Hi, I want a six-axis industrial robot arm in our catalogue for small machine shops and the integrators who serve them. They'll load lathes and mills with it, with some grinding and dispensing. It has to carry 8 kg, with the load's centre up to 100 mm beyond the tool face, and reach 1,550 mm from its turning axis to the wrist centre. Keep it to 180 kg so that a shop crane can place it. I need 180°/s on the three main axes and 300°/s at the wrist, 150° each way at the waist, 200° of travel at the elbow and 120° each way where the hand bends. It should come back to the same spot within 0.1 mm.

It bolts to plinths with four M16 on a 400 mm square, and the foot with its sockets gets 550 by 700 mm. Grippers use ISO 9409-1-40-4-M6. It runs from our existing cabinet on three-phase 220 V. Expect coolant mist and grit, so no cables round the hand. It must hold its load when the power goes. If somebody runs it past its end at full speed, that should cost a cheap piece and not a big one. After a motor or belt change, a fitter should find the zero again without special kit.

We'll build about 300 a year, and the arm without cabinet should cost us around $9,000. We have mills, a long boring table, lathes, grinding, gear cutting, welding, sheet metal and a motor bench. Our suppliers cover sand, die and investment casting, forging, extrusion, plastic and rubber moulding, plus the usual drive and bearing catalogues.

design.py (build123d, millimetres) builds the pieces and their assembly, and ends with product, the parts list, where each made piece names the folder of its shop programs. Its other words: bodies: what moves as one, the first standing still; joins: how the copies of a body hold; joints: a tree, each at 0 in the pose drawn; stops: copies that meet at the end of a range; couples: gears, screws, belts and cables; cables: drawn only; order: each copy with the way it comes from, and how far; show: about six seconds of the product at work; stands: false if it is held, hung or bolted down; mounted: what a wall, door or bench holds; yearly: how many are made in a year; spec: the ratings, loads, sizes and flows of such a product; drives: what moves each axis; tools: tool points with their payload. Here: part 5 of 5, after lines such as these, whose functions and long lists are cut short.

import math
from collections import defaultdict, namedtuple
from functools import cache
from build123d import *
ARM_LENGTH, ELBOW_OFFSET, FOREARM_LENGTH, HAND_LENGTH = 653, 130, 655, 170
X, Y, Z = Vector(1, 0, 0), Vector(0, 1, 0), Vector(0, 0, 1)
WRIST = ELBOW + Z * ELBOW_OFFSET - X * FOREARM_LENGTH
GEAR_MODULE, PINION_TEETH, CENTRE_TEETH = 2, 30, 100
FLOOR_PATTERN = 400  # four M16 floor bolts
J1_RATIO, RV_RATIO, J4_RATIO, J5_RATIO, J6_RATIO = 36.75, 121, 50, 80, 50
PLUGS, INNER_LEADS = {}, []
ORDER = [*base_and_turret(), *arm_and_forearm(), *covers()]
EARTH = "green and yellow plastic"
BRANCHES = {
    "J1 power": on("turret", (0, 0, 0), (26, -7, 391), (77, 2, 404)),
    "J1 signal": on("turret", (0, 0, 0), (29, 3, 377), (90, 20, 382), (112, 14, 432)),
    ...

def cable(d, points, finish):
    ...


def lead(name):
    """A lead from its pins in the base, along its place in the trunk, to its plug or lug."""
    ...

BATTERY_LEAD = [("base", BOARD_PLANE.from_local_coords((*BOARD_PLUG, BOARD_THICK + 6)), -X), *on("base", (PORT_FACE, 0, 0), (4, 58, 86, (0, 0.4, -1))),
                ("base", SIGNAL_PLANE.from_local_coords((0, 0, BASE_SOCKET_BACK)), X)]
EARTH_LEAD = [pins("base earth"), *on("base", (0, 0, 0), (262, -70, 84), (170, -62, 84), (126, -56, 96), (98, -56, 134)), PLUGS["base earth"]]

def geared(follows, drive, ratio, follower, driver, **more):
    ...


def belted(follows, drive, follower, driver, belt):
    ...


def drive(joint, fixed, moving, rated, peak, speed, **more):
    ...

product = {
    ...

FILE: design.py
    # The shafts of J5 and J6 count their turns from the tongue. Truly J4 adds its angle at both their motors, and J5 adds its angle
    # at the first cross shaft; the controller allows for that, and the ratios here are those of one axis at a time
    "couples": [
        geared("centre gear", "J1", -J1_RATIO, "J1 input sleeve-1", "J1 carrier-1", unit=True),
        geared("J1 rotor", "centre gear", -CENTRE_TEETH / PINION_TEETH, "Pinion-1", "Centre gear-1"),
        geared("J2 rotor", "J2", RV_RATIO, "Input gear long-1", "Cycloidal output-1", unit=True),
        geared("J3 rotor", "J3", -RV_RATIO, "Input gear-1", "Cycloidal output-2", unit=True),
        geared("J4 shaft", "J4", -J4_RATIO, "J4 input-1", "J4 output-1", unit=True),
        belted("J4 rotor", "J4 shaft", "Plain pulley 40 bore 14-1", "Pulley 40 bore 30-1", "J4 belt-1"),
        geared("J5 input", "J5", -J5_RATIO, "J5 input-1", "J5 output-1", unit=True),
        geared("J5 shaft", "J5 input", -1, "Mitre gear 24-1", "Short mitre gear 24-1"),
        belted("J5 rotor", "J5 shaft", "Plain pulley 36 bore 14-1", "Pulley 36 bore 20-1", "J5 belt-1"),
        geared("J6 input", "J6", -J6_RATIO, "J6 input-1", "J6 output-1", unit=True),
        geared("second cross shaft", "J6 input", -1, "Mitre gear 20-3", "Mitre gear 20-4"),
        belted("first cross shaft", "second cross shaft", "Pulley 24 bore 8-1", "Plain pulley 24 bore 8-1", "J6 belt-1"),
        geared("J6 shaft", "first cross shaft", -1, "Mitre gear 20-1", "Mitre gear 20-2")],
    # J1 to J3 are rated by their motors at 80% efficiency, the wrist by its reducers. The J6 motor turns with J5 as well as with J4
    "drives": [
        drive("J1", "Stator long-1", "Rotor long-1", 800, 2400, 200), drive("J2", "Stator long-2", "Rotor long-2", 770, 1960, 200),
        drive("J3", "Stator short-1", "Rotor short-1", 380, 1140, 200), drive("J4", "Wrist motor-1", "Wrist motor rotor-1", 39, 98, 400),
        drive("J5", "Wrist motor-2", "Wrist motor rotor-2", 29, 56, 356, **{"with": "J4"}), drive("J6", "Hand motor-1", "Hand motor rotor-1", 16, 34, 600, **{"with": "J4"})],
    "tools": [{"on": "Tool flange-1", "at": WRIST - X * HAND_LENGTH, "payload_kg": 8}],
    # The cabinet is left out; its two cables end at the base's sockets.
    # Motor rail: six servo amplifiers on three-phase 220 V, through the power socket, a module each. Rated currents, with three times as much for a second:
    # J1 and J2 10 A (4 x 2.5 mm2), J3 5 A (4 x 1.25 mm2); J4 and J5 2.7 A, J6 1.5 A (4 x 0.5 mm2). Breakers and overload trips are in the cabinet.
    # At 0.8 N m/A the large motors have a back EMF of 197 V at top speed, and J1 draws 3.8 kVA for its 3.4 kW; peak torque is for lower speeds.
    # Brake rail: 24 V, 5 A, one relay output of the cabinet for each brake (1 A at J1 to J3, 0.35 A at the wrist), on two more cores of the motor's power lead.
    # Thermal protectors: a loop from each amplifier, on the last two cores of a large motor's power lead and two of a wrist motor's signal lead.
    # Encoder rail: 5 V, 0.15 A and a serial pair from each amplifier, through the signal socket and the motor's signal lead.
    # Backup rail: 3.6 V, 1 mA from the battery board to the signal socket, where it joins the six signal leads.
    # Earth: 4 mm2 from the power socket's earth bar to a stud in each of base, turret, lower arm and forearm, and one core of each power lead to the motor's shell.
    # The stop buttons of cabinet and pendant open the contactors of the motor and brake rails; the brakes then close by their springs.
    "cables": [*map(lead, BRANCHES), cable(3, BATTERY_LEAD, "red plastic"), cable(3.5, EARTH_LEAD, EARTH),
               *[cable(d, [(body, at, None) for at in points], f"{colour} plastic") for body, d, colour, points in INNER_LEADS]],
    # Belts are hung on slack, before their motors or roller go in, and O-rings and rubber sleeves are stretched over their seats: "wound" and "opened"
    "order": ORDER,
    "show": [{"move": {"J1": 50, "J2": 42, "J3": 8, "J5": 40}, "seconds": 1.3}, {"move": {"J2": 52, "J3": 10, "J5": 28, "J6": 90}, "seconds": 0.6},
             {"move": {"J2": 10, "J3": -20, "J5": 70}, "seconds": 0.8}, {"move": {"J1": -125, "J2": 25, "J3": -15, "J4": 90, "J5": -60}, "seconds": 1.6},
             {"move": {"J2": 42, "J3": -40, "J4": -90, "J6": -270}, "seconds": 1.1}, {"move": dict.fromkeys(("J1", "J2", "J3", "J4", "J5", "J6"), 0), "seconds": 1.4}],
    "stands": False,
    "mounted": ["Base-1"],
    "spec": {"grams": 180000, "volts": 220, "mates": [["Tool flange-1", "PCD 40"], ["Base-1", f"holes {FLOOR_PATTERN}"]]},
}
